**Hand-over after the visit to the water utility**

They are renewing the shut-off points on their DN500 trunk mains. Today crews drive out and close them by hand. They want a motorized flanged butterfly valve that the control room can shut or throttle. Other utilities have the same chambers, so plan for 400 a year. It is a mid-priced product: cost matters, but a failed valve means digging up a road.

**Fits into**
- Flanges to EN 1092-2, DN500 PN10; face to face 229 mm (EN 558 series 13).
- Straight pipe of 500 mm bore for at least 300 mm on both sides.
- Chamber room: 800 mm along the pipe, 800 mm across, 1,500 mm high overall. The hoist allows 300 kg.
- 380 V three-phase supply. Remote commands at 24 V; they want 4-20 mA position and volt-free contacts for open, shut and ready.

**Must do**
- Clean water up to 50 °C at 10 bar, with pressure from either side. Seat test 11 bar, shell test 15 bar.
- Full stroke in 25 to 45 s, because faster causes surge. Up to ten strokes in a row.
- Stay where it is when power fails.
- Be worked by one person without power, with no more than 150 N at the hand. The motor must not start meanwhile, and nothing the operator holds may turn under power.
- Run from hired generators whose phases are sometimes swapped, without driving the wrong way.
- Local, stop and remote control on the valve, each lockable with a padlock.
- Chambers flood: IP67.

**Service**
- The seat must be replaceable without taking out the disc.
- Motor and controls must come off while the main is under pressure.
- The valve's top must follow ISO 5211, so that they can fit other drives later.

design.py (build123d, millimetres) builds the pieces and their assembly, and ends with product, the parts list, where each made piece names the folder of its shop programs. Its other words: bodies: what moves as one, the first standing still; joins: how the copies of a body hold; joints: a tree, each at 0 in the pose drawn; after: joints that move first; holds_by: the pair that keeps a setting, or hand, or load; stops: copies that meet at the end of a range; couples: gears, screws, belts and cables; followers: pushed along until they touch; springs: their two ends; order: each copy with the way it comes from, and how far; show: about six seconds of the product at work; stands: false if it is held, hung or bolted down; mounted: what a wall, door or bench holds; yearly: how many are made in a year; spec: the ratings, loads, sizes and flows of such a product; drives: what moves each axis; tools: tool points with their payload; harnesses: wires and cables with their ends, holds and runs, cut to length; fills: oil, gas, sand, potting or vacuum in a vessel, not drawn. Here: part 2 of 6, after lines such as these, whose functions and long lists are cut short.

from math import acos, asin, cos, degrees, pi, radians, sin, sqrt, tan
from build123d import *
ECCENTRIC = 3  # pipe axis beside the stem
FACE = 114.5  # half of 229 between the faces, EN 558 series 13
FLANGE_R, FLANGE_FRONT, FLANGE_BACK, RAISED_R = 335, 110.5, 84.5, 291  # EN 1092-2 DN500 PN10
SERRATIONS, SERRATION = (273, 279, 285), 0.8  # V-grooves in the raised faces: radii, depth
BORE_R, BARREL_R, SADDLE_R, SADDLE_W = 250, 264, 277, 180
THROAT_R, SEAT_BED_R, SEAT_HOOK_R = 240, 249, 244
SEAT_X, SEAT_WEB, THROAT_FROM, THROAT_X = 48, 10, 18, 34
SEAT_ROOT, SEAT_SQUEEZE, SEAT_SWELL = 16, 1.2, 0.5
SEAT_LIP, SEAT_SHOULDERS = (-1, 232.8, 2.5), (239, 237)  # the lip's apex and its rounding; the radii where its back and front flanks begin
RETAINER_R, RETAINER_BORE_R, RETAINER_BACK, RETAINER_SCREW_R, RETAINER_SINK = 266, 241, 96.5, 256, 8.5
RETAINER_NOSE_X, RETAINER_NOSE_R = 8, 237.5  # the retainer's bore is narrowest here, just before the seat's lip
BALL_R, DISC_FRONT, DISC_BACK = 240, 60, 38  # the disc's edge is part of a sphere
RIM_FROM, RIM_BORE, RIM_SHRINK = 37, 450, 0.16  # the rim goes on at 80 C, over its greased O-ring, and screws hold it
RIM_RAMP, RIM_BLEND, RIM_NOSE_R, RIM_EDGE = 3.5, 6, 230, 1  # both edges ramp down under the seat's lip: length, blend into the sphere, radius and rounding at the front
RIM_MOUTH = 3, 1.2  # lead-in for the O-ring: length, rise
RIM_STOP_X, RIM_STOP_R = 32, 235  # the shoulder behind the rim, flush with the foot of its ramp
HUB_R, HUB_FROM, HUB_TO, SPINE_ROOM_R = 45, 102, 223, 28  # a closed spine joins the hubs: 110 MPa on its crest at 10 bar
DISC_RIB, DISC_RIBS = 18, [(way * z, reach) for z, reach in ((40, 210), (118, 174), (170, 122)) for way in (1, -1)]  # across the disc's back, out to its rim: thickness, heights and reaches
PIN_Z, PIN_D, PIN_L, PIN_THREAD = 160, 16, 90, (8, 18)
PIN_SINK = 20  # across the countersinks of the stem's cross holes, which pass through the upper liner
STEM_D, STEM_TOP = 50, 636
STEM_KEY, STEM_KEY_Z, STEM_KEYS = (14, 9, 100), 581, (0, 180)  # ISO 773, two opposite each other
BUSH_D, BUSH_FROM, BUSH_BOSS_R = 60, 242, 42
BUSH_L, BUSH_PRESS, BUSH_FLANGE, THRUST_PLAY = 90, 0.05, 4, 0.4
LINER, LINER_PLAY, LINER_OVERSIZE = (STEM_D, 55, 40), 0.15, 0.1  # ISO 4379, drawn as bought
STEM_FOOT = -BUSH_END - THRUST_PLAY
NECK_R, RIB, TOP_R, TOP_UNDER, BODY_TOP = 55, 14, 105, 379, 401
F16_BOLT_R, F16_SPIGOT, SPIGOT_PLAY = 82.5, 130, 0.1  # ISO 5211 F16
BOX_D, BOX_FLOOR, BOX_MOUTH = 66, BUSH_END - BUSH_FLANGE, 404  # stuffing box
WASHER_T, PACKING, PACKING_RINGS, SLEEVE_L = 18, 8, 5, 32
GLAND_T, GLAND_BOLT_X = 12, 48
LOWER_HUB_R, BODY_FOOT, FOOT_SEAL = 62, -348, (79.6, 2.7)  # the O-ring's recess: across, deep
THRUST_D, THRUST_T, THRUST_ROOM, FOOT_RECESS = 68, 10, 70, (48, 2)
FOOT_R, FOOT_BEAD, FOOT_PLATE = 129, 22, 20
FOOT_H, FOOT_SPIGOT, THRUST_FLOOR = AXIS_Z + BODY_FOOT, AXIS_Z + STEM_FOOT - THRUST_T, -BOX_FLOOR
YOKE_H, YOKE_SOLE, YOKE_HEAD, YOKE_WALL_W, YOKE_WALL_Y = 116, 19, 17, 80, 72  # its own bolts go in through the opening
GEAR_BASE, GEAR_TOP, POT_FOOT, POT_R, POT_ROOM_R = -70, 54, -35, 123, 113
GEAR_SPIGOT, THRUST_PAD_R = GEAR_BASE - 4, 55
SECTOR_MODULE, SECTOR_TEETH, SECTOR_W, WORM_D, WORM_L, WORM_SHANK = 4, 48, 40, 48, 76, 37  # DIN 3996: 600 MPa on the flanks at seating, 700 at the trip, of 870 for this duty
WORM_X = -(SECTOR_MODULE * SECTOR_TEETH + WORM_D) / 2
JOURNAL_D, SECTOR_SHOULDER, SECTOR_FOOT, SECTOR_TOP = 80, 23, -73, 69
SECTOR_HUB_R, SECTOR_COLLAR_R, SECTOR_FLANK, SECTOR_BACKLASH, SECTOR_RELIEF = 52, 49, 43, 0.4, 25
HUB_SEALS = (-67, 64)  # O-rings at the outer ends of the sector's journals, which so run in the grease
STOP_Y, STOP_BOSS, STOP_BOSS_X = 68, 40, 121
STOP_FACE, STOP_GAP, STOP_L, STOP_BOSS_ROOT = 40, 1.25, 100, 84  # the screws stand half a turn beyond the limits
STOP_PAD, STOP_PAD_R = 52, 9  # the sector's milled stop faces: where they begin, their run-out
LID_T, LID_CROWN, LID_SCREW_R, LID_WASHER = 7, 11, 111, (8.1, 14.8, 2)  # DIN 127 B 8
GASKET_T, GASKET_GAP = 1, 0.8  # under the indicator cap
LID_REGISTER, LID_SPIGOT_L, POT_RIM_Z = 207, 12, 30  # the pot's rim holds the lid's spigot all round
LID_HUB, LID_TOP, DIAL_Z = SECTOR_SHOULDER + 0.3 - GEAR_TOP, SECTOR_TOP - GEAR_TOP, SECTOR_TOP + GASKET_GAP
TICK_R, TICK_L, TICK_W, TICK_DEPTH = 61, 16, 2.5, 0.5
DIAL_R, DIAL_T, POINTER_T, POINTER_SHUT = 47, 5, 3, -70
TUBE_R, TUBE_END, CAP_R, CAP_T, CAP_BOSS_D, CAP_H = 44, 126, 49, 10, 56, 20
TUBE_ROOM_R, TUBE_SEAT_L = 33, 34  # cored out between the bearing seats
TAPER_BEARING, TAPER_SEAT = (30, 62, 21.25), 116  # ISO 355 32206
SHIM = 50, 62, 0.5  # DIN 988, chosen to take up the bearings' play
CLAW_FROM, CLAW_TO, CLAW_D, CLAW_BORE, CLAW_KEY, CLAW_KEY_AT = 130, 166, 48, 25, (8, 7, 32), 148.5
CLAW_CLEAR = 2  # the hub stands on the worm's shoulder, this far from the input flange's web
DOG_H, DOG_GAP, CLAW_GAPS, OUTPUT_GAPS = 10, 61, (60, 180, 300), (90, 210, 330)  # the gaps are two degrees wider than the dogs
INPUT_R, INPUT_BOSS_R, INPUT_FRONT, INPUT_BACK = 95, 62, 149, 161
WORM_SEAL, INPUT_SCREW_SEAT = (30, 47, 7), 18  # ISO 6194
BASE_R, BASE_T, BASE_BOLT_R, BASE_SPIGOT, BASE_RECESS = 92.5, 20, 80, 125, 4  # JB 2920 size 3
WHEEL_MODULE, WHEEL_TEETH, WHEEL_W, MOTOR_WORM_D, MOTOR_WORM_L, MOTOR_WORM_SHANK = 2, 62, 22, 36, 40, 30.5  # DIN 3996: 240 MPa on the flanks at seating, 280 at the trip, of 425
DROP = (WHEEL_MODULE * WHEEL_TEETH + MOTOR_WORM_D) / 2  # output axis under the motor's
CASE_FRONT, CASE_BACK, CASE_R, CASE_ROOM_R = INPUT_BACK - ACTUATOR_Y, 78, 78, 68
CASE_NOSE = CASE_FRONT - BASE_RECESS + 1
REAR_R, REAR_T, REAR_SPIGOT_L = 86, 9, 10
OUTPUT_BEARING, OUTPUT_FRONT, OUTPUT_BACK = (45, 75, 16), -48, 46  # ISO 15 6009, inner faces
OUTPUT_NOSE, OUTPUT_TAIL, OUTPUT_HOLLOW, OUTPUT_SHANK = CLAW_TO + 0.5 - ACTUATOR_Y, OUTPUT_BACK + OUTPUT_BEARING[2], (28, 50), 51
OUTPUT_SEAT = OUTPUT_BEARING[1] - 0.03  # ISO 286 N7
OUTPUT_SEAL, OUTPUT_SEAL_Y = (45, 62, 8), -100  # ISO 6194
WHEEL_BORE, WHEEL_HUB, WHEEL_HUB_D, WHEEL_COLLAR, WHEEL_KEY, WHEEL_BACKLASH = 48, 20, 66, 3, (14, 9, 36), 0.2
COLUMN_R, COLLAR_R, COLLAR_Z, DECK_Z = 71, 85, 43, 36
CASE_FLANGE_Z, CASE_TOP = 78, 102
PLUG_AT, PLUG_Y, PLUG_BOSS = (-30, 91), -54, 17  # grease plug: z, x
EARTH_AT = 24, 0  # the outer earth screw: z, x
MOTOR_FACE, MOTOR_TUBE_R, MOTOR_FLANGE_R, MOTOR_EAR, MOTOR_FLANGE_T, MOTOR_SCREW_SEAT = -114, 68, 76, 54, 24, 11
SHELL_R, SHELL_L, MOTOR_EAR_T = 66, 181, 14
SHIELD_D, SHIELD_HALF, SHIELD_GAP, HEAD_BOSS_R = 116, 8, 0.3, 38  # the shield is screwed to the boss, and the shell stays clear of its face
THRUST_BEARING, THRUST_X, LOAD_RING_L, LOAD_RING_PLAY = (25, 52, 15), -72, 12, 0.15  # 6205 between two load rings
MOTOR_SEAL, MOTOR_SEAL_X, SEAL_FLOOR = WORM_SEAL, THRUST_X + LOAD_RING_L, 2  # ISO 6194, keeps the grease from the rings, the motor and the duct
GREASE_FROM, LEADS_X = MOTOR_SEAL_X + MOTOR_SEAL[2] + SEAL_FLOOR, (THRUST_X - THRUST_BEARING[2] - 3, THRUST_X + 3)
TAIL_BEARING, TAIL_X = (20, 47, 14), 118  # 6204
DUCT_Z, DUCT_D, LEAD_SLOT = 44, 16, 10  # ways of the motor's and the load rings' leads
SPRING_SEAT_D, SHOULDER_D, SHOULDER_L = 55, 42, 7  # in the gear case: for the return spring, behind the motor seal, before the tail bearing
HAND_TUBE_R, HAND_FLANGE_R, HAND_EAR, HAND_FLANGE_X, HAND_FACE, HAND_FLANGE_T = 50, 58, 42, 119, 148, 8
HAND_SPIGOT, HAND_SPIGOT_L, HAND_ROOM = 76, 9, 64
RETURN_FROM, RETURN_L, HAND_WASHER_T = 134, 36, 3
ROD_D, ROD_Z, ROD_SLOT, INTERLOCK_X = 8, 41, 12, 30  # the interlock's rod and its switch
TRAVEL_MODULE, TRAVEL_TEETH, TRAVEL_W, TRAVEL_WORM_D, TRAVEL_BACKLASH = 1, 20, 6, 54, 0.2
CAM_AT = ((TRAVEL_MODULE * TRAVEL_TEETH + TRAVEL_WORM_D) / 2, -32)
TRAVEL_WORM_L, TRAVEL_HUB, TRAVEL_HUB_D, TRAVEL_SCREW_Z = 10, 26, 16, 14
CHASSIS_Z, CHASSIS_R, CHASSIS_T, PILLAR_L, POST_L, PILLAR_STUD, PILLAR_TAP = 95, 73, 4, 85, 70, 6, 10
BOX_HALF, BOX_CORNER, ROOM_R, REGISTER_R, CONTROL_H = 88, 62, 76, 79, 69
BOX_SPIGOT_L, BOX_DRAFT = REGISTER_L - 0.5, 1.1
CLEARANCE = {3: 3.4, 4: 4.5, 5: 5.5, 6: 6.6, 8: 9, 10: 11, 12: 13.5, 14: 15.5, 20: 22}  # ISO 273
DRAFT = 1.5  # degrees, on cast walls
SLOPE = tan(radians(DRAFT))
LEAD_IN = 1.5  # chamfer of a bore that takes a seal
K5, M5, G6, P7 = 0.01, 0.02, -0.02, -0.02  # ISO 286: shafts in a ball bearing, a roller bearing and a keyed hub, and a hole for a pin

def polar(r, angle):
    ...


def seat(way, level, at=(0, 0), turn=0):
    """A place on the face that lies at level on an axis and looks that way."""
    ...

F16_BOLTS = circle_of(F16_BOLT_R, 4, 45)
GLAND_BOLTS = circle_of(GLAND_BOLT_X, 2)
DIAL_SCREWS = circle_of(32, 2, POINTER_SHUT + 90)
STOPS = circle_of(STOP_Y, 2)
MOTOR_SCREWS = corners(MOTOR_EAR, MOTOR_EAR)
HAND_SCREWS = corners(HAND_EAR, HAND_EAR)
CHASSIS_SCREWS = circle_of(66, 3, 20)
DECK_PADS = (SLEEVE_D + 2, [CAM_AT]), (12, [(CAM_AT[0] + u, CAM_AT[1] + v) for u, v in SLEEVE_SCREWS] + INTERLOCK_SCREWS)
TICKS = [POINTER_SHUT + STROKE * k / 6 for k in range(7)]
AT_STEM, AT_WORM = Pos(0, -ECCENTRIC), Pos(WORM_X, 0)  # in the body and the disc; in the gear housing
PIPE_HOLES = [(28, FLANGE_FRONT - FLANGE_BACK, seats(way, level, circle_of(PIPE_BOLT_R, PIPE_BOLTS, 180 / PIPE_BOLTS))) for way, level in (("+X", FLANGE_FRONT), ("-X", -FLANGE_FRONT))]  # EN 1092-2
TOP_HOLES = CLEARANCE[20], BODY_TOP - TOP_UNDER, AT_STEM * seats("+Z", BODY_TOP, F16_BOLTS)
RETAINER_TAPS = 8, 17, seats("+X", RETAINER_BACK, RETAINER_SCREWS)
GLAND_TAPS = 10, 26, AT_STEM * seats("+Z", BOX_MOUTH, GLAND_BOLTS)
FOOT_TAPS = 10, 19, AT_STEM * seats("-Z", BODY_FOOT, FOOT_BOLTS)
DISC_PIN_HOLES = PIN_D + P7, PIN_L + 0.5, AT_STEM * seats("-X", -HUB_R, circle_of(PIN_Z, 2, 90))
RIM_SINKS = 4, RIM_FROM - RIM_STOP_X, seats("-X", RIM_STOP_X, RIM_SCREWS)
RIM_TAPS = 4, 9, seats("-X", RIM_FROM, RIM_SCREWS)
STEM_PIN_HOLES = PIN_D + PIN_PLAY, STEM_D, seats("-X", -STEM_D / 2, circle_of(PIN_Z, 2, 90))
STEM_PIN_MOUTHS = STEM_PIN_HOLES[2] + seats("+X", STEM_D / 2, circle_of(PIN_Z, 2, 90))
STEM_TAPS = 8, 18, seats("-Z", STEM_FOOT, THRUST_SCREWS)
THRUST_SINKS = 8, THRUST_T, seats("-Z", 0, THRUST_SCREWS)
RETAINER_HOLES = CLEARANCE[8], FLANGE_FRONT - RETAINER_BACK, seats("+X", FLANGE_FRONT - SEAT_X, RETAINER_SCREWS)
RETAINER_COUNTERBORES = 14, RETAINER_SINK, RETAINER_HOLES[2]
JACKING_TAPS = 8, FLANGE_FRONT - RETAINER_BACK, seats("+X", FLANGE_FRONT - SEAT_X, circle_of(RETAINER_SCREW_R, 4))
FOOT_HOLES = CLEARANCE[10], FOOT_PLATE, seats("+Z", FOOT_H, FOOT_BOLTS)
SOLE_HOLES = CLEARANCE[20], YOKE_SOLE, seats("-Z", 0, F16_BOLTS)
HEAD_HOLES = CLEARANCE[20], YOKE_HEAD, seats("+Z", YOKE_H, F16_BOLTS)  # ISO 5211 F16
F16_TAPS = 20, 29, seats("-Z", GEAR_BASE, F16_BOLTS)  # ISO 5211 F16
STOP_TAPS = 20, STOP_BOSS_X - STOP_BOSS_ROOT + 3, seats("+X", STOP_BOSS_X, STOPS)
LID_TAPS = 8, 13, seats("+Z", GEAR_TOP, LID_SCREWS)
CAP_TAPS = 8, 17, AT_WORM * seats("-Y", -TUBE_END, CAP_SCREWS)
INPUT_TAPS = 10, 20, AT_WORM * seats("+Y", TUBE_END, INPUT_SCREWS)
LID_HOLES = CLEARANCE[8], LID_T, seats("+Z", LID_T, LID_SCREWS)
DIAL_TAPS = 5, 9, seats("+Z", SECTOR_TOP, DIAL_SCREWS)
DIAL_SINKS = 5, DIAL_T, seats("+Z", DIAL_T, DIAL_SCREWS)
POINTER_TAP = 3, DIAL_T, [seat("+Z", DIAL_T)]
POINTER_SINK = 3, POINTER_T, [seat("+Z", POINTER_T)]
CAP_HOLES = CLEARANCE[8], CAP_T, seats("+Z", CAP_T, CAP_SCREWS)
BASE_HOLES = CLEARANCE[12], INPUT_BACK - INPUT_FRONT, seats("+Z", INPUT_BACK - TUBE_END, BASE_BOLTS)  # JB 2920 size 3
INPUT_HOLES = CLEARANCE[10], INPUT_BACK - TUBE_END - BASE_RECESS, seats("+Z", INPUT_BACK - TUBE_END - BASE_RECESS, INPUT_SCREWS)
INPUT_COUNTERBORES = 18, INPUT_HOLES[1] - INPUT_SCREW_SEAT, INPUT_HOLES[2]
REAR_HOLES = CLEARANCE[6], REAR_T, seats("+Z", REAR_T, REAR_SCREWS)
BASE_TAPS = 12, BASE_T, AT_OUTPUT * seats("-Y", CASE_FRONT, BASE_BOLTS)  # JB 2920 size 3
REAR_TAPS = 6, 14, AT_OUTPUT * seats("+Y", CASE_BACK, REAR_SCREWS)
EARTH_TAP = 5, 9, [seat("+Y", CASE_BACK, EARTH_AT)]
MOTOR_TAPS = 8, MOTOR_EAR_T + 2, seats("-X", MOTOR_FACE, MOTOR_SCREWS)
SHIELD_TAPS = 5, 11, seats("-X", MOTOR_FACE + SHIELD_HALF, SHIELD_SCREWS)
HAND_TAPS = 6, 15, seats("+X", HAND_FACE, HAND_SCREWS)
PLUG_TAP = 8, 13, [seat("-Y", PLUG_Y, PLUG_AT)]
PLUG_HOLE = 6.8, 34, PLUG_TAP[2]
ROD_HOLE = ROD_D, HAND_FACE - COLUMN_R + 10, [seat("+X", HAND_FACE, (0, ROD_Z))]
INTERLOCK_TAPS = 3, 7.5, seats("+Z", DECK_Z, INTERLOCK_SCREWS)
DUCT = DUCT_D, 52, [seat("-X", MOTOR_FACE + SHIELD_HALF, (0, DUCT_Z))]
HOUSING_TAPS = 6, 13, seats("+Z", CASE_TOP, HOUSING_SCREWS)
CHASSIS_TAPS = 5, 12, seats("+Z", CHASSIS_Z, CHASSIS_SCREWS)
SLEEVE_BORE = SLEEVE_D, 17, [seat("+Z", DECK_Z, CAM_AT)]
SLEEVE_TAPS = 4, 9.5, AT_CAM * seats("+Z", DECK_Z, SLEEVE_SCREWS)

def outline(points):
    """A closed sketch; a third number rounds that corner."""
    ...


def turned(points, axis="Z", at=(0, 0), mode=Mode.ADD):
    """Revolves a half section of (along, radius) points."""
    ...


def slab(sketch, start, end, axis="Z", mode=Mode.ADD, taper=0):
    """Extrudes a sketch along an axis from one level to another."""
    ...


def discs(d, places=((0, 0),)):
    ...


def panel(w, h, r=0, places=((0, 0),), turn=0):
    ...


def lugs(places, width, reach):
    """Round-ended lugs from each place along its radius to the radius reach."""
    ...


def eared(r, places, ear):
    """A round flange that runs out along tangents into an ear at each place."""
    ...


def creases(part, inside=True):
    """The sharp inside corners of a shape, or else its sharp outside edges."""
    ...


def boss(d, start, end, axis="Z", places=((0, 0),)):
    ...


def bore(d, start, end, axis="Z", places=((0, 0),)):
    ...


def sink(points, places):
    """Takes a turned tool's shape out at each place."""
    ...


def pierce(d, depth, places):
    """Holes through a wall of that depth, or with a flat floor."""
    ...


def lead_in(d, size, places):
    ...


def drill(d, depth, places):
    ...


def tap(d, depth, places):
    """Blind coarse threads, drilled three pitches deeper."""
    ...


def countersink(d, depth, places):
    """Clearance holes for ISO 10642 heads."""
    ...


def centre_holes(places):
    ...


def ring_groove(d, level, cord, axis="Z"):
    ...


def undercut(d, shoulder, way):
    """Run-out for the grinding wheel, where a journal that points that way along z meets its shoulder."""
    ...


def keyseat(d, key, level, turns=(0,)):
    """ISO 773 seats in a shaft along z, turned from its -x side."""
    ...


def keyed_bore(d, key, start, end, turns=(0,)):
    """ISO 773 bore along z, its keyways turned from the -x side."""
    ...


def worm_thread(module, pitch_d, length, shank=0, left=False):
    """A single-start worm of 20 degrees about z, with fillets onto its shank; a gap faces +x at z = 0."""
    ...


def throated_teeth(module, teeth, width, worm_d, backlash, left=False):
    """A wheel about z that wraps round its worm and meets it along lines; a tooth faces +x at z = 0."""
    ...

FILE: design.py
def worm_teeth(module, teeth, width, worm_d, backlash):
    """Involute teeth of 20 degrees about z, slanted at their worm's lead angle, for a light load; a tooth faces +x at z = 0."""
    r = module * teeth / 2
    base, root, tip = r * cos(radians(20)), r - 1.25 * module, r + module

    def half(radius):
        roll = acos(min(base / radius, 1))
        return degrees((pi * module / 2 - backlash) / 2 / r + tan(radians(20)) - radians(20) - tan(roll) + roll)

    radii = [root + (tip - root) * k / 6 for k in range(7)]
    twist = degrees(width * module / worm_d / r)
    with BuildSketch(Plane.XY.offset(-width / 2)) as section:
        with BuildLine():
            for middle in (360 * k / teeth - twist / 2 for k in range(teeth)):
                rise, fall = ([polar(radius, middle + side * half(radius)) for radius in radii] for side in (-1, 1))
                Spline(*rise)
                ThreePointArc(rise[-1], polar(tip, middle), fall[-1])
                Spline(*fall[::-1])
                ThreePointArc(fall[0], polar(root, middle + 180 / teeth), polar(root, middle + 360 / teeth - half(root)))
        make_face()
    return Solid.extrude_linear_with_rotation(section.sketch.face(), (0, 0, -width / 2), (0, 0, width), twist)


def dog_gaps(middles):
    with BuildSketch() as sketch:
        for middle in middles:
            Polygon(*[polar(r, middle + side * DOG_GAP / 2) for r, side in ((5, -1), (40, -1), (40, 1), (5, 1))], align=None)
    return sketch.sketch


def box_outline(height):
    """The control housing from above: two flat sides, two crowned ones, at a height over its foot."""
    half, corner = (size + (CONTROL_H - height) * tan(radians(BOX_DRAFT)) for size in (BOX_HALF, BOX_CORNER))
    with BuildSketch() as sketch:
        with BuildLine():
            for side in (1, -1):
                ThreePointArc((half, side * corner), (0, side * half), (-half, side * corner))
                Line((side * half, -corner), (side * half, corner))
        make_face()
        fillet(sketch.vertices(), 8)
    return sketch.sketch


def on_ball(x):
    return x, sqrt(BALL_R**2 - x**2)


# ---------------------------------------------------------------- valve
def body_outside():
    stem = [(0, -ECCENTRIC)]
    side = [(60, BARREL_R, 8), (68, BARREL_R + 7, 8), (FLANGE_BACK, BARREL_R + 8), (FLANGE_BACK, FLANGE_R - 1.5), (FLANGE_BACK + 1.5, FLANGE_R),
            (FLANGE_FRONT - 1.5, FLANGE_R), (FLANGE_FRONT, FLANGE_R - 1.5), (FLANGE_FRONT, RAISED_R + 2), (FACE, RAISED_R), (FACE, 0)]
    with BuildPart() as saddle:
        boss(2 * SADDLE_R, -FLANGE_FRONT, FLANGE_FRONT, "X")
        slab(panel(4 * FACE, SADDLE_W, places=stem), BORE_R - 5, SADDLE_R + 5, taper=25, mode=Mode.INTERSECT)
        fillet(creases(saddle, False).filter_by(Axis.X).sort_by(Axis.Z)[-2:], 6)
    with BuildPart() as neck:  # with ribs across the pipe, and along it to the flanges
        loft([Pos(0, -ECCENTRIC, z) * panel(RIB, 2 * reach, RIB / 2 - 1) for z, reach in ((225, 120), (TOP_UNDER, 88))])
        boss(2 * NECK_R, 225, TOP_UNDER, places=stem)
        slab(panel(RIB, 90, 5, [(-ECCENTRIC, 278)]), -FLANGE_BACK, FLANGE_BACK, "X")
        fillet(creases(neck), 5)
    with BuildPart() as body:
        turned(side + [(-x, *rest) for x, *rest in side[::-1]], "X")
        add(saddle.part)
        fillet(creases(body).filter_by_position(Axis.X, 1 - FLANGE_BACK, FLANGE_BACK - 1), 6)
        fillet(creases(body).filter_by_position(Axis.X, 1 - FLANGE_FRONT, FLANGE_FRONT - 1), 5)
        boss(2 * LOWER_HUB_R, BODY_FOOT, 0, places=stem)
        fillet(creases(body), 5)
        add(neck.part)
        turned([(TOP_UNDER, 0), (TOP_UNDER, TOP_R, 3), (BODY_TOP, TOP_R), (BODY_TOP, 0)], at=stem[0])
        fillet(creases(body), 4)
        # flow arrow
        arrow = [(4.5, -36), (12, -36), (0, -57), (-12, -36), (-4.5, -36)]
        slab(outline(arrow + [(-z, -x) for z, x in arrow]), 0.5 - BARREL_R, -BARREL_R - 2, "Y", taper=45)
    return body.part


def bush_bosses():
    """Inside the bore, they carry the bushes close to the disc's hubs.."""
    with BuildPart() as bosses:
        for way in (1, -1):
            turned([(way * BUSH_FROM, 0), (way * BUSH_FROM, BUSH_BOSS_R, 10), (way * (BORE_R + 2), BUSH_BOSS_R + 24), (way * (BORE_R + 2), 0)], at=(0, -ECCENTRIC))
    return bosses.part


def make_body():
    """Origin: the middle of the bore. It is slung by shackles in the upper flange holes."""
    stem, web, root = [(0, -ECCENTRIC)], SEAT_X - SEAT_WEB / 2, SEAT_X - SEAT_ROOT / 2
    with BuildPart() as body:
        add(body_outside())
        boss(F16_SPIGOT - SPIGOT_PLAY, BODY_TOP, BOX_MOUTH, places=stem)
        turned([(-FACE, 0), (-FACE, BORE_R), (THROAT_FROM, BORE_R, 10), (THROAT_X, THROAT_R), (web, THROAT_R), (web, 0)], "X", mode=Mode.SUBTRACT)  # waterway
        add(bush_bosses())
        # the seat's bed and the retainer's recess
        turned([(web, 0), (web, SEAT_HOOK_R), (root, SEAT_HOOK_R), (root, SEAT_BED_R), (RETAINER_BACK - 2, SEAT_BED_R),
                (RETAINER_BACK, SEAT_BED_R + 0.7), (RETAINER_BACK, RETAINER_R + 0.5), (FACE, RETAINER_R + 0.5), (FACE, 0)], "X", mode=Mode.SUBTRACT)
        for r in SERRATIONS:
            sink([(0, r - SERRATION), (-SERRATION, r), (0, r + SERRATION)], [seat("+X", FACE), seat("-X", -FACE)])
        bore(BUSH_D, BODY_FOOT, BOX_MOUTH, places=stem)
        bore(BOX_D, BOX_FLOOR, BOX_MOUTH, places=stem)
        lead_in(BOX_D, LEAD_IN, [AT_STEM * seat("+Z", BOX_MOUTH)])
        bore(THRUST_ROOM, BODY_FOOT, THRUST_FLOOR, places=stem)
        lead_in(BUSH_D, 0.5, AT_STEM * [seat("+Z", BOX_FLOOR), seat("-Z", THRUST_FLOOR)])
        pierce(*FOOT_SEAL, [AT_STEM * seat("-Z", BODY_FOOT)])
        for holes in (*PIPE_HOLES, TOP_HOLES):
            pierce(*holes)
        for holes in (RETAINER_TAPS, GLAND_TAPS, FOOT_TAPS):
            tap(*holes)
    return body.part


def disc_casting():
    land, stem, root = (RIM_BORE + RIM_SHRINK) / 2, -ECCENTRIC, DISC_BACK + 4
    with BuildPart() as ribs:
        for z, reach in DISC_RIBS:
            with BuildPart():
                half = [(root, reach), (RIM_STOP_X - 11, reach - 2, 7), (0, HUB_R + 14, 20)]
                slab(outline([(x, stem + way * y, *r) for way in (1, -1) for x, y, *r in half[::way]]), -BALL_R, BALL_R)
                slab(panel(2 * BALL_R, DISC_RIB, places=[(stem, z)]), root, -HUB_R, "X", Mode.INTERSECT, DRAFT)
        fillet(creases(ribs, False).filter_by_position(Axis.X, -HUB_R, DISC_BACK), 5)
    with BuildPart() as back:
        slab(outline([(root, stem - HUB_R - 1), (-HUB_R, stem - HUB_R + 1, HUB_R - 1), (-HUB_R, stem + HUB_R - 1, HUB_R - 1), (root, stem + HUB_R + 1)]), -BALL_R, BALL_R)
        slab(panel(BALL_R, 2 * HUB_TO), root, -HUB_R - 1, "X", Mode.INTERSECT, DRAFT)
        fillet(creases(back, False).filter_by_position(Axis.X, -BALL_R, DISC_BACK), 6)
        add(ribs.part)
        fillet(creases(back), 5)
    with BuildPart() as disc:
        turned([(DISC_BACK, 0), (DISC_BACK, 196, 8), (RIM_STOP_X, 208, 8), (RIM_STOP_X, RIM_STOP_R), (SEAT_X, RIM_STOP_R), (SEAT_X, 0)], "X")
        add(back.part)
        fillet(creases(disc), 4)
        turned([(SEAT_X, 0), (SEAT_X, RIM_STOP_R), (DISC_FRONT, RIM_STOP_R), (DISC_FRONT, 219, 3), (DISC_FRONT + 4, 216, 3), (DISC_FRONT + 4, 202, 4), (DISC_FRONT - 2, 194, 6), (DISC_FRONT - 2, 0)], "X")
        turned([(RIM_FROM, BALL_R), (RIM_FROM, land), (DISC_FRONT - 2, land), (DISC_FRONT, land - 1), (DISC_FRONT, BALL_R)], "X", mode=Mode.SUBTRACT)  # the rim's seat
        turned([(-HUB_FROM, 0), (-HUB_FROM, SPINE_ROOM_R, 6), (HUB_FROM, SPINE_ROOM_R, 6), (HUB_FROM, 0)], at=(0, stem), mode=Mode.SUBTRACT)  # cored out between the stem's seats
    return disc.part


def make_disc():
    """Origin: the centre of the rim's sphere; drawn shut. It is slung by a strap through its spine."""
    with BuildPart() as disc:
        add(disc_casting())
        ring_groove(RIM_BORE + RIM_SHRINK, SEAT_X, 3.55, "X")
        bore(STEM_D, -BALL_R, BALL_R, places=[(0, -ECCENTRIC)])
        drill(PIN_D - 0.5, PIN_L + 1, DISC_PIN_HOLES[2])
        pierce(*DISC_PIN_HOLES)
        countersink(*RIM_SINKS)
    return disc.part


def make_disc_rim():
    back, front, r = on_ball(RIM_FROM + RIM_RAMP), on_ball(DISC_FRONT - RIM_RAMP), RIM_BORE / 2
    with BuildPart() as rim:
        with BuildSketch() as section:
            with BuildLine():
                ThreePointArc(back, on_ball(SEAT_X), front)
                Polyline(front, (DISC_FRONT, RIM_NOSE_R), (DISC_FRONT, r), (RIM_FROM + RIM_MOUTH[0], r), (RIM_FROM, r + RIM_MOUTH[1]), (RIM_FROM, RIM_STOP_R), back)
            make_face()
            for corner, radius in ((back, RIM_BLEND), (front, RIM_BLEND), ((DISC_FRONT, RIM_NOSE_R), RIM_EDGE)):
                fillet(section.vertices().sort_by_distance((*corner, 0))[0], radius)
        revolve(axis=Axis.X)
        tap(*RIM_TAPS)
    return rim.part


def make_seat():
    """A T-section of 70 Shore A, drawn as moulded. The retainer squeezes only its root; the disc then presses the tapered lip back by 1.9, with 8 N on each millimetre, and 12 under 10 bar."""
    web, root, hook = SEAT_WEB / 2, SEAT_ROOT / 2, SEAT_HOOK_R + SEAT_SWELL
    with BuildPart() as ring:
        turned([(-root, SEAT_BED_R, 1.5), (root + SEAT_SQUEEZE, SEAT_BED_R, 1.5), (root + SEAT_SQUEEZE, hook), (web, hook), (web, SEAT_SHOULDERS[1], 1), SEAT_LIP,
                (-web, SEAT_SHOULDERS[0], 1), (-web, hook), (-root, hook)], "X")
    return ring.part


def make_seat_retainer():
    """Origin: in the seat's plane. Its bore tapers to a nose, which backs the seat's lip against pressure from the stem's side."""
    web, root, back, front, sleeve = SEAT_WEB / 2, SEAT_ROOT / 2, RETAINER_BACK - SEAT_X, FLANGE_FRONT - SEAT_X, SEAT_BED_R - 0.25
    with BuildPart() as retainer:
        turned([(web, RETAINER_BORE_R), (web, SEAT_HOOK_R), (root, SEAT_HOOK_R), (root, sleeve), (back, sleeve), (back, RETAINER_R), (front, RETAINER_R, 1), (front, RETAINER_BORE_R, 1.5),
                (RETAINER_NOSE_X, RETAINER_NOSE_R, 1)], "X")
        for holes in (RETAINER_HOLES, RETAINER_COUNTERBORES, JACKING_TAPS):
            pierce(*holes)
    return retainer.part


def make_stem():
    """Origin: at the height of the pipe axis."""
    r = STEM_D / 2 - 0.025
    with BuildPart() as stem:
        turned([(STEM_FOOT, 0), (STEM_FOOT, r - 1.5), (STEM_FOOT + 3, r), (STEM_TOP - 3, r), (STEM_TOP, r - 1.5), (STEM_TOP, 0)])
        pierce(*STEM_PIN_HOLES)
        lead_in(PIN_D, (PIN_SINK - PIN_D) / 2, STEM_PIN_MOUTHS)
        keyseat(STEM_D, STEM_KEY, STEM_KEY_Z, STEM_KEYS)
        tap(*STEM_TAPS)
    return stem.part


def make_stem_bush():
    """Origin: the face of its flange, which takes the stem's thrust. The liner's seat closes in as the bush is pressed.."""
    r, flange, relief, fit, floor = (BUSH_D + BUSH_PRESS) / 2, BOX_D / 2 - 0.25, STEM_D / 2 + 0.5, (LINER[1] + LINER_OVERSIZE / 2) / 2, BUSH_L - LINER[2]
    with BuildPart() as bush:
        turned([(0, relief), (0, flange), (BUSH_FLANGE, flange), (BUSH_FLANGE, r), (BUSH_L - 2, r), (BUSH_L, r - 0.6), (BUSH_L, fit + 0.5), (BUSH_L - 1.5, fit), (floor, fit), (floor, relief)])
    return bush.part


def make_thrust_ring():
    with BuildPart() as ring:
        boss(THRUST_D, 0, THRUST_T)
        chamfer(ring.edges().filter_by(GeomType.CIRCLE), 0.5)
        countersink(*THRUST_SINKS)
    return ring.part


def make_foot():
    """The dished stand, whose middle closes the lower stem bore."""
    bead, plate, r = FOOT_BEAD / 2 - 0.5, FOOT_H - FOOT_PLATE, (THRUST_ROOM - SPIGOT_PLAY) / 2
    with BuildPart() as foot:
        turned([(plate, 0), (plate, 66, 6), (6, FOOT_R - FOOT_BEAD - 2, 6), (0, FOOT_R - FOOT_BEAD + 3, 5), (0, FOOT_R, bead), (FOOT_BEAD, FOOT_R, bead), (FOOT_BEAD, FOOT_R - FOOT_BEAD + 3, 8),
                (16, FOOT_R - FOOT_BEAD - 3, 5), (FOOT_H - 10, 68, 5), (FOOT_H, LOWER_HUB_R + 2), (FOOT_H, r), (FOOT_SPIGOT, r, 1), (FOOT_SPIGOT, 0)])
        pierce(*FOOT_RECESS, [seat("+Z", FOOT_SPIGOT)])
        pierce(*FOOT_HOLES)
    return foot.part


def make_packing_washer():
    with BuildPart() as washer:
        boss(BOX_D - 0.3, 0, WASHER_T)
        bore(STEM_D + 0.8, 0, WASHER_T)
    return washer.part


def make_gland_sleeve():
    with BuildPart() as sleeve:
        boss(BOX_D - 0.3, 0, SLEEVE_L)
        bore(STEM_D + 0.5, 0, SLEEVE_L)
        chamfer(sleeve.edges().filter_by(GeomType.CIRCLE), 0.5)
    return sleeve.part


def make_gland_flange():
    with BuildPart() as flange:
        slab(eared(40, GLAND_BOLTS, 16), 0, GLAND_T)
        bore(STEM_D + 2, 0, GLAND_T)
        bore(11, 0, GLAND_T, places=GLAND_BOLTS)
    return flange.part


def yoke_walls():
    height, inner, outer, lip = YOKE_H - YOKE_SOLE - YOKE_HEAD, F16_SPIGOT / 2 + 1, TOP_R - 4, TOP_R - 1.2
    middle, ceiling = YOKE_SOLE + height / 2, YOKE_SOLE + height
    with BuildPart() as walls:
        turned([(YOKE_SOLE - 1, inner), (YOKE_SOLE - 1, lip), (YOKE_SOLE, lip), (YOKE_SOLE, outer, 2.5), (ceiling, outer, 2.5), (ceiling, lip), (ceiling + 1, lip), (ceiling + 1, inner)])
        slab(panel(2 * YOKE_WALL_Y, height, 4, [(0, middle)]), -TOP_R, TOP_R, "X", Mode.SUBTRACT)
        slab(panel(height, TOP_R, 4, [(middle, side * (YOKE_WALL_W + TOP_R) / 2) for side in (1, -1)]), -TOP_R, TOP_R, "Y", Mode.SUBTRACT)
    return walls.part


def make_yoke():
    with BuildPart() as yoke:
        boss(2 * TOP_R, 0, YOKE_SOLE)
        boss(2 * TOP_R, YOKE_H - YOKE_HEAD, YOKE_H)
        chamfer(yoke.edges().filter_by(GeomType.CIRCLE), 1)
        add(yoke_walls())
        bore(F16_SPIGOT, 0, YOKE_H)
        lead_in(F16_SPIGOT, 1, [seat("-Z", 0), seat("+Z", YOKE_H)])
        pierce(*SOLE_HOLES)
        pierce(*HEAD_HOLES)
    return yoke.part


# ---------------------------------------------------------------- gearbox
def gear_room():
    floor, ledge, top, rim = GEAR_BASE + 16, -SECTOR_SHOULDER - 3, GEAR_TOP + 10, LID_REGISTER / 2 - 3
    with BuildSketch() as bays:  # between the bosses of the yoke's bolts
        Circle(96)
        add([discs(2 * THRUST_PAD_R + 12), lugs(F16_BOLTS, 40, 45)], mode=Mode.SUBTRACT)
        fillet(bays.vertices(), 8)
    with BuildPart() as pockets:
        slab(bays.sketch, ledge, floor, taper=DRAFT)
        fillet(pockets.edges().group_by(Axis.Z)[0], 5)
    with BuildPart() as bosses:
        boss(STOP_BOSS - 6, STOP_BOSS_ROOT, POT_R, "X", STOPS)
        fillet(bosses.edges().filter_by(GeomType.CIRCLE), 6)
    with BuildPart() as room:
        turned([(-SECTOR_SHOULDER, 0), (-SECTOR_SHOULDER, THRUST_PAD_R - 3), (ledge, THRUST_PAD_R + 2, 4), (ledge, POT_ROOM_R, 5),
                (POT_RIM_Z - 6, POT_ROOM_R, 4), (POT_RIM_Z, rim, 3), (top, rim), (top, 0)])
        add(bosses.part, mode=Mode.SUBTRACT)
        fillet(creases(room, False).filter_by_position(Axis.Z, ledge, GEAR_TOP), 3)
        add(pockets.part)
        turned([(TUBE_SEAT_L - TUBE_END, 0), (TUBE_SEAT_L - TUBE_END, TUBE_ROOM_R, 3), (TUBE_END - TUBE_SEAT_L, TUBE_ROOM_R, 3), (TUBE_END - TUBE_SEAT_L, 0)], "Y", (0, WORM_X))
    return room.part


def gear_pot():
    """The gear housing's outside, drafted both ways from the worm's height."""
    neck = TOP_R + 1 + SLOPE * (POT_FOOT - GEAR_BASE)
    with BuildPart() as pot:
        turned([(GEAR_BASE, 0), (GEAR_BASE, TOP_R + 1), (POT_FOOT, neck, 6), (POT_FOOT, POT_R + SLOPE * (GEAR_TOP + POT_FOOT), 10), (0, POT_R + SLOPE * GEAR_TOP), (GEAR_TOP, POT_R), (GEAR_TOP, 0)])
        turned([(-TUBE_END, 0), (-TUBE_END, CAP_R), (-106, CAP_R, 6), (-100, TUBE_R, 6), (60, TUBE_R, 20), (84, CAP_R + 3, 20), (TUBE_END, CAP_R + 3), (TUBE_END, 0)], "Y", (0, WORM_X))
        for y, _ in STOPS:
            side = [(STOP_BOSS / 2 - 1, -STOP_BOSS / 2, 6), (STOP_BOSS / 2 - 0.4, 0), (STOP_BOSS / 2 - 1, STOP_BOSS / 2, 6)]
            slab(outline([(y + way * u, way * z, *r) for way in (1, -1) for u, z, *r in side]), 60, STOP_BOSS_X, "X")
        fillet(creases(pot), 3)
    return pot.part


def make_gear_housing():
    """Origin: on the stem, at the worm's height."""
    with BuildPart() as housing:
        add(gear_pot())
        add(gear_room(), mode=Mode.SUBTRACT)
        boss(F16_SPIGOT - SPIGOT_PLAY, GEAR_SPIGOT, GEAR_BASE)
        bore(LID_REGISTER, SECTOR_SHOULDER, GEAR_TOP)
        lead_in(LID_REGISTER, 1, [seat("+Z", GEAR_TOP)])
        bore(JOURNAL_D, GEAR_SPIGOT, 0)
        lead_in(JOURNAL_D, LEAD_IN, [seat("+Z", -SECTOR_SHOULDER)])
        bore(TAPER_BEARING[1], -TUBE_END, TUBE_END, "Y", [(0, WORM_X)])
        lead_in(TAPER_BEARING[1], LEAD_IN, AT_WORM * [seat("-Y", -TUBE_END), seat("+Y", TUBE_END)])
        pierce(*STOP_TAPS)
        for holes in (F16_TAPS, LID_TAPS, CAP_TAPS, INPUT_TAPS):
            tap(*holes)
    return housing.part


def make_gear_lid():
    """Origin: the middle of its joint face."""
    r = (LID_REGISTER - SPIGOT_PLAY) / 2
    with BuildPart() as lid:
        turned([(LID_HUB, JOURNAL_D / 2 + LEAD_IN), (LID_HUB, 50), (0, 52, 4), (0, r - 10, 3), (-LID_SPIGOT_L, r - 8), (-LID_SPIGOT_L, r, 1), (0, r), (0, POT_R, 1), (LID_T, POT_R, 3), (LID_T, 99, 2), (LID_CROWN, 97, 3),
                (LID_CROWN, DIAL_R + 1, 1.5), (LID_TOP, DIAL_R), (LID_TOP, JOURNAL_D / 2 + 0.5), (LID_TOP - 0.5, JOURNAL_D / 2), (LID_HUB + 3, JOURNAL_D / 2)])
        ring_groove(LID_REGISTER, -LID_SPIGOT_L / 2, 2.65)
        pierce(*LID_HOLES)
        with BuildSketch() as ticks:
            with Locations(*[Rot(0, 0, angle) * Pos(TICK_R, 0) for angle in TICKS]):
                SlotOverall(TICK_L, TICK_W)
        slab(ticks.sketch, LID_CROWN - TICK_DEPTH, LID_CROWN, mode=Mode.SUBTRACT)
    return lid.part


def sector_flanks():
    """What lies between the sector's two cast flanks."""
    size = SECTOR_MODULE * SECTOR_TEETH
    with BuildPart() as quarter:
        for way in (1, -1):
            slab(panel(size, size, SECTOR_FLANK, [(SECTOR_FLANK - size / 2, size / 2 - SECTOR_FLANK)]), 0, way * SECTOR_W, taper=DRAFT)
    return quarter.part


def make_sector_wheel():
    """Drawn shut."""
    r, far = JOURNAL_D / 2 - 0.04, STOP_PAD + 60
    half = [(SECTOR_W / 2, SECTOR_HUB_R - SLOPE * SECTOR_W / 2), (SECTOR_W / 2, SECTOR_COLLAR_R), (SECTOR_SHOULDER, SECTOR_COLLAR_R), (SECTOR_SHOULDER, r)]
    with BuildSketch() as stops:
        SlotCenterPoint((STOP_FACE + STOP_PAD_R, (STOP_PAD + far) / 2), (STOP_FACE + STOP_PAD_R, far), 2 * STOP_PAD_R)
        mirror(about=Plane((0, 0, 0), z_dir=(1, 1, 0)))
    with BuildPart() as sector:
        add(throated_teeth(SECTOR_MODULE, SECTOR_TEETH, SECTOR_W, WORM_D, SECTOR_BACKLASH))
        add(sector_flanks(), mode=Mode.INTERSECT)
        turned([(SECTOR_FOOT, 0), (SECTOR_FOOT, r - 1), (SECTOR_FOOT + 2, r), *[(-z, radius) for z, radius in half[::-1]], (0, SECTOR_HUB_R), *half, (SECTOR_TOP - 1, r), (SECTOR_TOP, r - 0.5), (SECTOR_TOP, 0)])
        slab(stops.sketch, -SECTOR_W, SECTOR_W, mode=Mode.SUBTRACT)
        for z in HUB_SEALS:
            ring_groove(JOURNAL_D, z, 3.55)
        keyed_bore(STEM_D, STEM_KEY, SECTOR_FOOT, SECTOR_TOP, STEM_KEYS)
        bore(STEM_D + 2, SECTOR_TOP - SECTOR_RELIEF, SECTOR_TOP)
        tap(*DIAL_TAPS)
    return sector.part


def make_gearbox_worm():
    root, shoulder, journal, end = WORM_SHANK / 2, TAPER_SEAT - TAPER_BEARING[2], (TAPER_BEARING[0] + M5) / 2, (CLAW_BORE + G6) / 2
    with BuildPart() as worm:
        add(worm_thread(SECTOR_MODULE, WORM_D, WORM_L, WORM_SHANK), clean=False)
        turned([(-TAPER_SEAT, 0), (-TAPER_SEAT, journal - 1), (1 - TAPER_SEAT, journal), (-shoulder, journal), (-shoulder, root), (shoulder, root), (shoulder, journal), (CLAW_FROM - 1, journal), (CLAW_FROM, journal - 0.3),
                (CLAW_FROM, end), (CLAW_TO - 1, end), (CLAW_TO, end - 1), (CLAW_TO, 0)])
        for way in (1, -1):
            undercut(2 * journal, way * shoulder, way)
        undercut(2 * end, CLAW_FROM, 1)
        keyseat(CLAW_BORE, CLAW_KEY, CLAW_KEY_AT)
        centre_holes([seat("-Z", -TAPER_SEAT), seat("+Z", CLAW_TO)])
    return worm.part


def make_worm_cap():
    spigot, r = TAPER_SEAT - TUBE_END, TAPER_BEARING[1] / 2 - 0.03
    with BuildPart() as cap:
        turned([(4, 0), (4, 25, 3), (spigot + SHIM[2], 26), (spigot + SHIM[2], r, 1), (0, r), (0, CAP_R, 1), (CAP_T, CAP_R, 2), (CAP_T, CAP_BOSS_D / 2 + 0.5, 2), (CAP_H, CAP_BOSS_D / 2, 3), (CAP_H, 0)])
        ring_groove(TAPER_BEARING[1], spigot / 2, 2.65)
        pierce(*CAP_HOLES)
    return cap.part


def make_input_flange():
    """Origin: on the end of the worm's tube."""
    spigot, r, front, back = TAPER_SEAT - TUBE_END, TAPER_BEARING[1] / 2 - 0.03, INPUT_FRONT - TUBE_END, INPUT_BACK - TUBE_END
    web = CLAW_FROM - CLAW_CLEAR - TUBE_END
    with BuildPart() as flange:
        turned([(spigot, 26), (spigot, r, 1), (0, r), (0, INPUT_BOSS_R - 1, 4), (front, INPUT_BOSS_R, 3), (front, INPUT_R, 2), (back, INPUT_R, 1), (back, BASE_SPIGOT / 2), (back - BASE_RECESS, BASE_SPIGOT / 2),
                (back - BASE_RECESS, 27), (web, 27), (web, 19), (0, 19), (0, WORM_SEAL[1] / 2), (spigot + 2, WORM_SEAL[1] / 2), (spigot + 2, 26)])
        ring_groove(TAPER_BEARING[1], spigot / 2, 2.65)
        lead_in(WORM_SEAL[1], 0.8, [seat("-Z", spigot + 2)])
        for holes in (BASE_HOLES, INPUT_HOLES, INPUT_COUNTERBORES):
            pierce(*holes)
    return flange.part


def make_claw_hub():
    length = CLAW_TO - CLAW_FROM
    with BuildPart() as hub:
        boss(CLAW_D, 0, length + DOG_H)
        chamfer(hub.edges().filter_by(GeomType.CIRCLE), 1)
        slab(dog_gaps(CLAW_GAPS), length, length + DOG_H, mode=Mode.SUBTRACT)
        keyed_bore(CLAW_BORE, CLAW_KEY, 0, length + DOG_H)
    return hub.part


def make_cap_gasket():
    """It keeps the rain out of the sector's bore."""
    with BuildPart() as gasket:
        boss(JOURNAL_D - 2, 0, GASKET_T)
        bore(CLEARANCE[5], 0, GASKET_T, places=DIAL_SCREWS)
    return gasket.part


def make_indicator_cap():
    with BuildPart() as cap:
        turned([(0, 0), (0, DIAL_R), (DIAL_T, DIAL_R, 2), (DIAL_T, 0)])
        countersink(*DIAL_SINKS)
        pierce(*POINTER_TAP)
    return cap.part


def make_pointer():
    with BuildPart() as pointer:
        slab(outline([(DIAL_R + 2, 0, 1), (-34, 19, 1), (-34, -19, 1)]), 0, POINTER_T)
        countersink(*POINTER_SINK)
    return pointer.part

# ---------------------------------------------------------------- actuator: gear case and drive
def case_outside():
    """The gear case as it leaves the sand, parted through the column's and the motor's axes."""
    with BuildPart() as flanges:
        for r, ears, ear, face, back in ((MOTOR_FLANGE_R, MOTOR_SCREWS, 12, MOTOR_FACE, MOTOR_FACE + MOTOR_EAR_T), (HAND_FLANGE_R, HAND_SCREWS, 9, HAND_FACE, HAND_FLANGE_X)):
            ridge = back + SLOPE * (r + 1) * (1 if back > face else -1)
            with BuildPart() as flange:
                slab(eared(r, ears, ear), face, ridge, "X")
                slab(outline([(face, -r - 1), (back, -r - 1), (ridge, 0), (back, r + 1), (face, r + 1)]), -r - 1, r + 1, mode=Mode.INTERSECT)
                fillet(creases(flange, False).filter_by_position(Axis.X, *sorted((back, ridge))), 3)
    with BuildPart() as case:
        turned([(-DROP, 0), (-DROP, COLUMN_R), (COLLAR_Z - 2, COLUMN_R, 6), (COLLAR_Z + 2, COLLAR_R, 4), (CASE_FLANGE_Z + 1, COLLAR_R, 4), (CASE_FLANGE_Z + 9, COLLAR_R + 27), (CASE_TOP, COLLAR_R + 27), (CASE_TOP, 0)])
        slab(box_outline(0), -DROP, CASE_TOP, mode=Mode.INTERSECT)
        boss(2 * HAND_TUBE_R, 0, HAND_FACE, "X")
        boss(2 * MOTOR_TUBE_R, MOTOR_FACE, 0, "X")
        turned([(CASE_FRONT, 0), (CASE_FRONT, BASE_R - 0.5), (CASE_FRONT + BASE_T, BASE_R, 3), (CASE_FRONT + BASE_T, 48, 4), (-89, 48, 4), (-78, CASE_R, 6), (CASE_BACK - 30, CASE_R, 6),
                (CASE_BACK - 24, REAR_R + 0.5, 4), (CASE_BACK, REAR_R), (CASE_BACK, 0)], "Y", (-DROP, 0))
        fillet(creases(case), 4)
        add(flanges.part)
        fillet(creases(case), 4)
        for d, level, at in ((PLUG_BOSS, PLUG_Y, PLUG_AT), (16, CASE_BACK, EARTH_AT)):
            turned([(0, 0), (0, d / 2 + SLOPE * abs(level)), (level, d / 2), (level, 0)], "Y", at)
        fillet(creases(case), 3)
        turned([(COLLAR_Z + 8, 0), (COLLAR_Z + 8, 9, 8), (CASE_FLANGE_Z + 14, 9), (CASE_FLANGE_Z + 14, 0)], at=polar(COLLAR_R, 26))  # rib under the flange
        fillet(creases(case), 2)
    return case.part


def grease_room():
    with BuildPart() as clutch_end:  # with a rib round the interlock rod
        turned([(GREASE_FROM, 0), (GREASE_FROM, 27, 3), (0, 23), (68, 23, 5), (78, 41, 5), (TAIL_X - 6, 41, 5), (TAIL_X - 6, 0)], "X")
        slab(lugs([(0, ROD_Z)], ROD_D + 10, HAND_TUBE_R), 0, TAIL_X, "X", Mode.SUBTRACT)
        fillet(creases(clutch_end, False), 3)
    with BuildPart() as column:
        slab(discs(2 * COLUMN_R - 18) & panel(2 * COLUMN_R, 2 * COLUMN_R, places=[(GREASE_FROM + COLUMN_R, 0)]), -44, DECK_Z - 14)
        fillet(creases(column, False), 5)
    with BuildPart() as room:
        turned([(OUTPUT_FRONT, 0), (OUTPUT_FRONT, 46, 2), (-74, 47, 5), (-69, CASE_ROOM_R + 1.5, 6), (CASE_BACK - 22, CASE_ROOM_R + 1.5, 3), (CASE_BACK - 18, CASE_ROOM_R - 4), (CASE_BACK - 18, 0)], "Y", (-DROP, 0))
        add([column.part, clutch_end.part])
    return room.part


def deck_pads(top=DECK_Z):
    """Under the cam sleeve and the interlock switch.."""
    with BuildPart() as pads:
        for d, places in DECK_PADS:
            for at in places:
                turned([(DECK_Z - 3, 0), (DECK_Z - 3, d / 2 + 3), (top, d / 2 + DECK_Z - top), (top, 0)], at=at)
    return pads.part


def dry_room():
    """Over the deck, with three lugs for the chassis plate.."""
    with BuildPart() as room:
        turned([(DECK_Z - 2, 0), (DECK_Z - 2, COLUMN_R - 8, 4), (COLLAR_Z + 5, COLUMN_R - 8, 4), (COLLAR_Z + 17, ROOM_R, 6), (CASE_TOP + 10, ROOM_R), (CASE_TOP + 10, 0)])
        slab(lugs(CHASSIS_SCREWS, 14, ROOM_R), DECK_Z - 2, CASE_TOP + 10, mode=Mode.SUBTRACT)
        fillet(creases(room, False).filter_by_position(Axis.Z, 0, CASE_TOP), 3)
        add(deck_pads(), mode=Mode.SUBTRACT)
    return room.part


def lead_room():
    """Round the head bearing's boss, behind the end shield.."""
    with BuildPart() as room:
        turned([(MOTOR_FACE, HEAD_BOSS_R), (-76, HEAD_BOSS_R + 1, 4), (-76, 54, 4), (MOTOR_FACE, SHIELD_D / 2 - 3)], "X")
    return room.part


def output_bores():
    """The half section of the seats of the output's seal, its front bearing and the rear cover.."""
    seal, seal_floor, outer, floor = OUTPUT_SEAL[1] / 2, OUTPUT_SEAL_Y + OUTPUT_SEAL[2], OUTPUT_SEAT / 2, OUTPUT_FRONT - OUTPUT_BEARING[2]
    return [(CASE_NOSE, seal + LEAD_IN), (CASE_NOSE + 2 * LEAD_IN, seal), (seal_floor, seal), (seal_floor, seal - 3), (floor, seal - 3), (floor, outer), (OUTPUT_FRONT - LEAD_IN, outer), (OUTPUT_FRONT, outer + LEAD_IN),
            (0, outer + LEAD_IN), (0, CASE_ROOM_R), (CASE_BACK - LEAD_IN, CASE_ROOM_R), (CASE_BACK, CASE_ROOM_R + 1)]


def head_bores():
    """The half section of the seats of the head bearing, its load rings and the motor seal.."""
    outer, seal, floor = THRUST_BEARING[1] / 2, MOTOR_SEAL[1] / 2, MOTOR_SEAL_X + MOTOR_SEAL[2]
    return [(MOTOR_FACE, outer), (MOTOR_SEAL_X, outer), (MOTOR_SEAL_X, seal + 0.4), (MOTOR_SEAL_X + 1, seal), (floor, seal), (floor, SHOULDER_D / 2), (GREASE_FROM + 1, SHOULDER_D / 2)]


def make_gear_case():
    """Origin: where the motor's axis crosses the column's."""
    output, recess = (-DROP, 0), MOTOR_FACE + SHIELD_HALF
    with BuildPart() as case:
        add(case_outside())
        boss(BASE_SPIGOT - SPIGOT_PLAY, CASE_NOSE, CASE_FRONT, "Y", [output])
        add([grease_room(), dry_room(), lead_room()], mode=Mode.SUBTRACT)
        bore(2 * REGISTER_R, CHASSIS_Z, CASE_TOP)
        turned([(CASE_NOSE, 0), *output_bores(), (CASE_BACK, 0)], "Y", output, Mode.SUBTRACT)
        # worm bores: the motor's end, then the handwheel's
        bore(SHIELD_D, MOTOR_FACE, recess, "X")
        turned([(MOTOR_FACE, 0), *head_bores(), (GREASE_FROM + 1, 0)], "X", mode=Mode.SUBTRACT)
        slab(lugs([(0, 20)], LEAD_SLOT, DUCT_Z), recess, LEADS_X[1] + 6, "X", Mode.SUBTRACT)
        bore(TAIL_BEARING[1], TAIL_X - SHOULDER_L, HAND_FACE, "X")
        bore(SPRING_SEAT_D, RETURN_FROM, HAND_FACE, "X")
        bore(HAND_SPIGOT, HAND_FACE - HAND_SPIGOT_L - 1, HAND_FACE, "X")
        lead_in(HAND_SPIGOT, LEAD_IN, [seat("+X", HAND_FACE)])
        lead_in(THRUST_BEARING[1], 1, [seat("-X", recess)])
        lead_in(TAIL_BEARING[1], 1, [seat("+X", RETURN_FROM)])
        drill(*PLUG_HOLE)
        for holes in (DUCT, ROD_HOLE, SLEEVE_BORE, PLUG_TAP, BASE_TAPS, MOTOR_TAPS):
            pierce(*holes)
        for holes in (REAR_TAPS, EARTH_TAP, SHIELD_TAPS, HAND_TAPS, HOUSING_TAPS, CHASSIS_TAPS, SLEEVE_TAPS, INTERLOCK_TAPS):
            tap(*holes)
    return case.part


def make_rear_cover():
    """Origin: the middle of its joint face.."""
    hub, floor, r = OUTPUT_BACK - CASE_BACK, OUTPUT_BACK + OUTPUT_BEARING[2] + 0.1 - CASE_BACK, OUTPUT_SEAT / 2
    with BuildPart() as cover:
        turned([(0, 0), (0, 32, 3), (floor, 33), (floor, r), (hub + 1, r), (hub, r + 0.5), (hub, r + 8), (0, r + 9, 3), (0, CASE_ROOM_R - 10, 3), (-REAR_SPIGOT_L, CASE_ROOM_R - 9),
                (-REAR_SPIGOT_L, CASE_ROOM_R - 0.03, 1), (0, CASE_ROOM_R - 0.03), (0, REAR_R), (REAR_T, REAR_R, 2), (REAR_T, 0)])
        ring_groove(2 * CASE_ROOM_R, -REAR_SPIGOT_L / 2, 2.65)
        pierce(*REAR_HOLES)
    return cover.part


def make_output_shaft():
    """Origin: the middle of the worm wheel. Three dogs at the front, and a fine worm for the cam shaft.."""
    front, back, journal, fit = OUTPUT_NOSE, OUTPUT_TAIL, (OUTPUT_BEARING[0] + K5) / 2, (WHEEL_BORE + G6) / 2
    with BuildPart() as shaft:
        add(Location((0, 0, CAM_AT[1]), (0, 0, 90)) * worm_thread(TRAVEL_MODULE, TRAVEL_WORM_D, TRAVEL_WORM_L), clean=False)
        turned([(front, 0), (front, journal - 1), (front + 2, journal), (OUTPUT_FRONT, journal), (OUTPUT_FRONT, OUTPUT_SHANK / 2), (-WHEEL_HUB - WHEEL_COLLAR, OUTPUT_SHANK / 2), (-WHEEL_HUB - WHEEL_COLLAR, 28), (-WHEEL_HUB, 28), (-WHEEL_HUB, fit),
                (WHEEL_HUB - 1, fit), (WHEEL_HUB - 0.5, fit - 0.5), (WHEEL_HUB - 0.5, journal), (back - 1, journal), (back, journal - 1), (back, 0)])
        pierce(*OUTPUT_HOLLOW, [seat("-Z", front)])
        slab(dog_gaps(OUTPUT_GAPS), front, front + DOG_H, mode=Mode.SUBTRACT)
        keyseat(WHEEL_BORE, WHEEL_KEY, 0)
        centre_holes([seat("+Z", back)])
    return shaft.part


def make_worm_wheel():
    with BuildPart() as wheel:
        add(throated_teeth(WHEEL_MODULE, WHEEL_TEETH, WHEEL_W, MOTOR_WORM_D, WHEEL_BACKLASH, left=True))
        boss(WHEEL_HUB_D, -WHEEL_HUB, WHEEL_HUB)
        keyed_bore(WHEEL_BORE, WHEEL_KEY, -WHEEL_HUB, WHEEL_HUB)
    return wheel.part


def make_wheel_spacer():
    with BuildPart() as spacer:
        boss(54, 0, OUTPUT_BACK - WHEEL_HUB)
        bore(OUTPUT_BEARING[0] + 0.2, 0, OUTPUT_BACK - WHEEL_HUB)
    return spacer.part
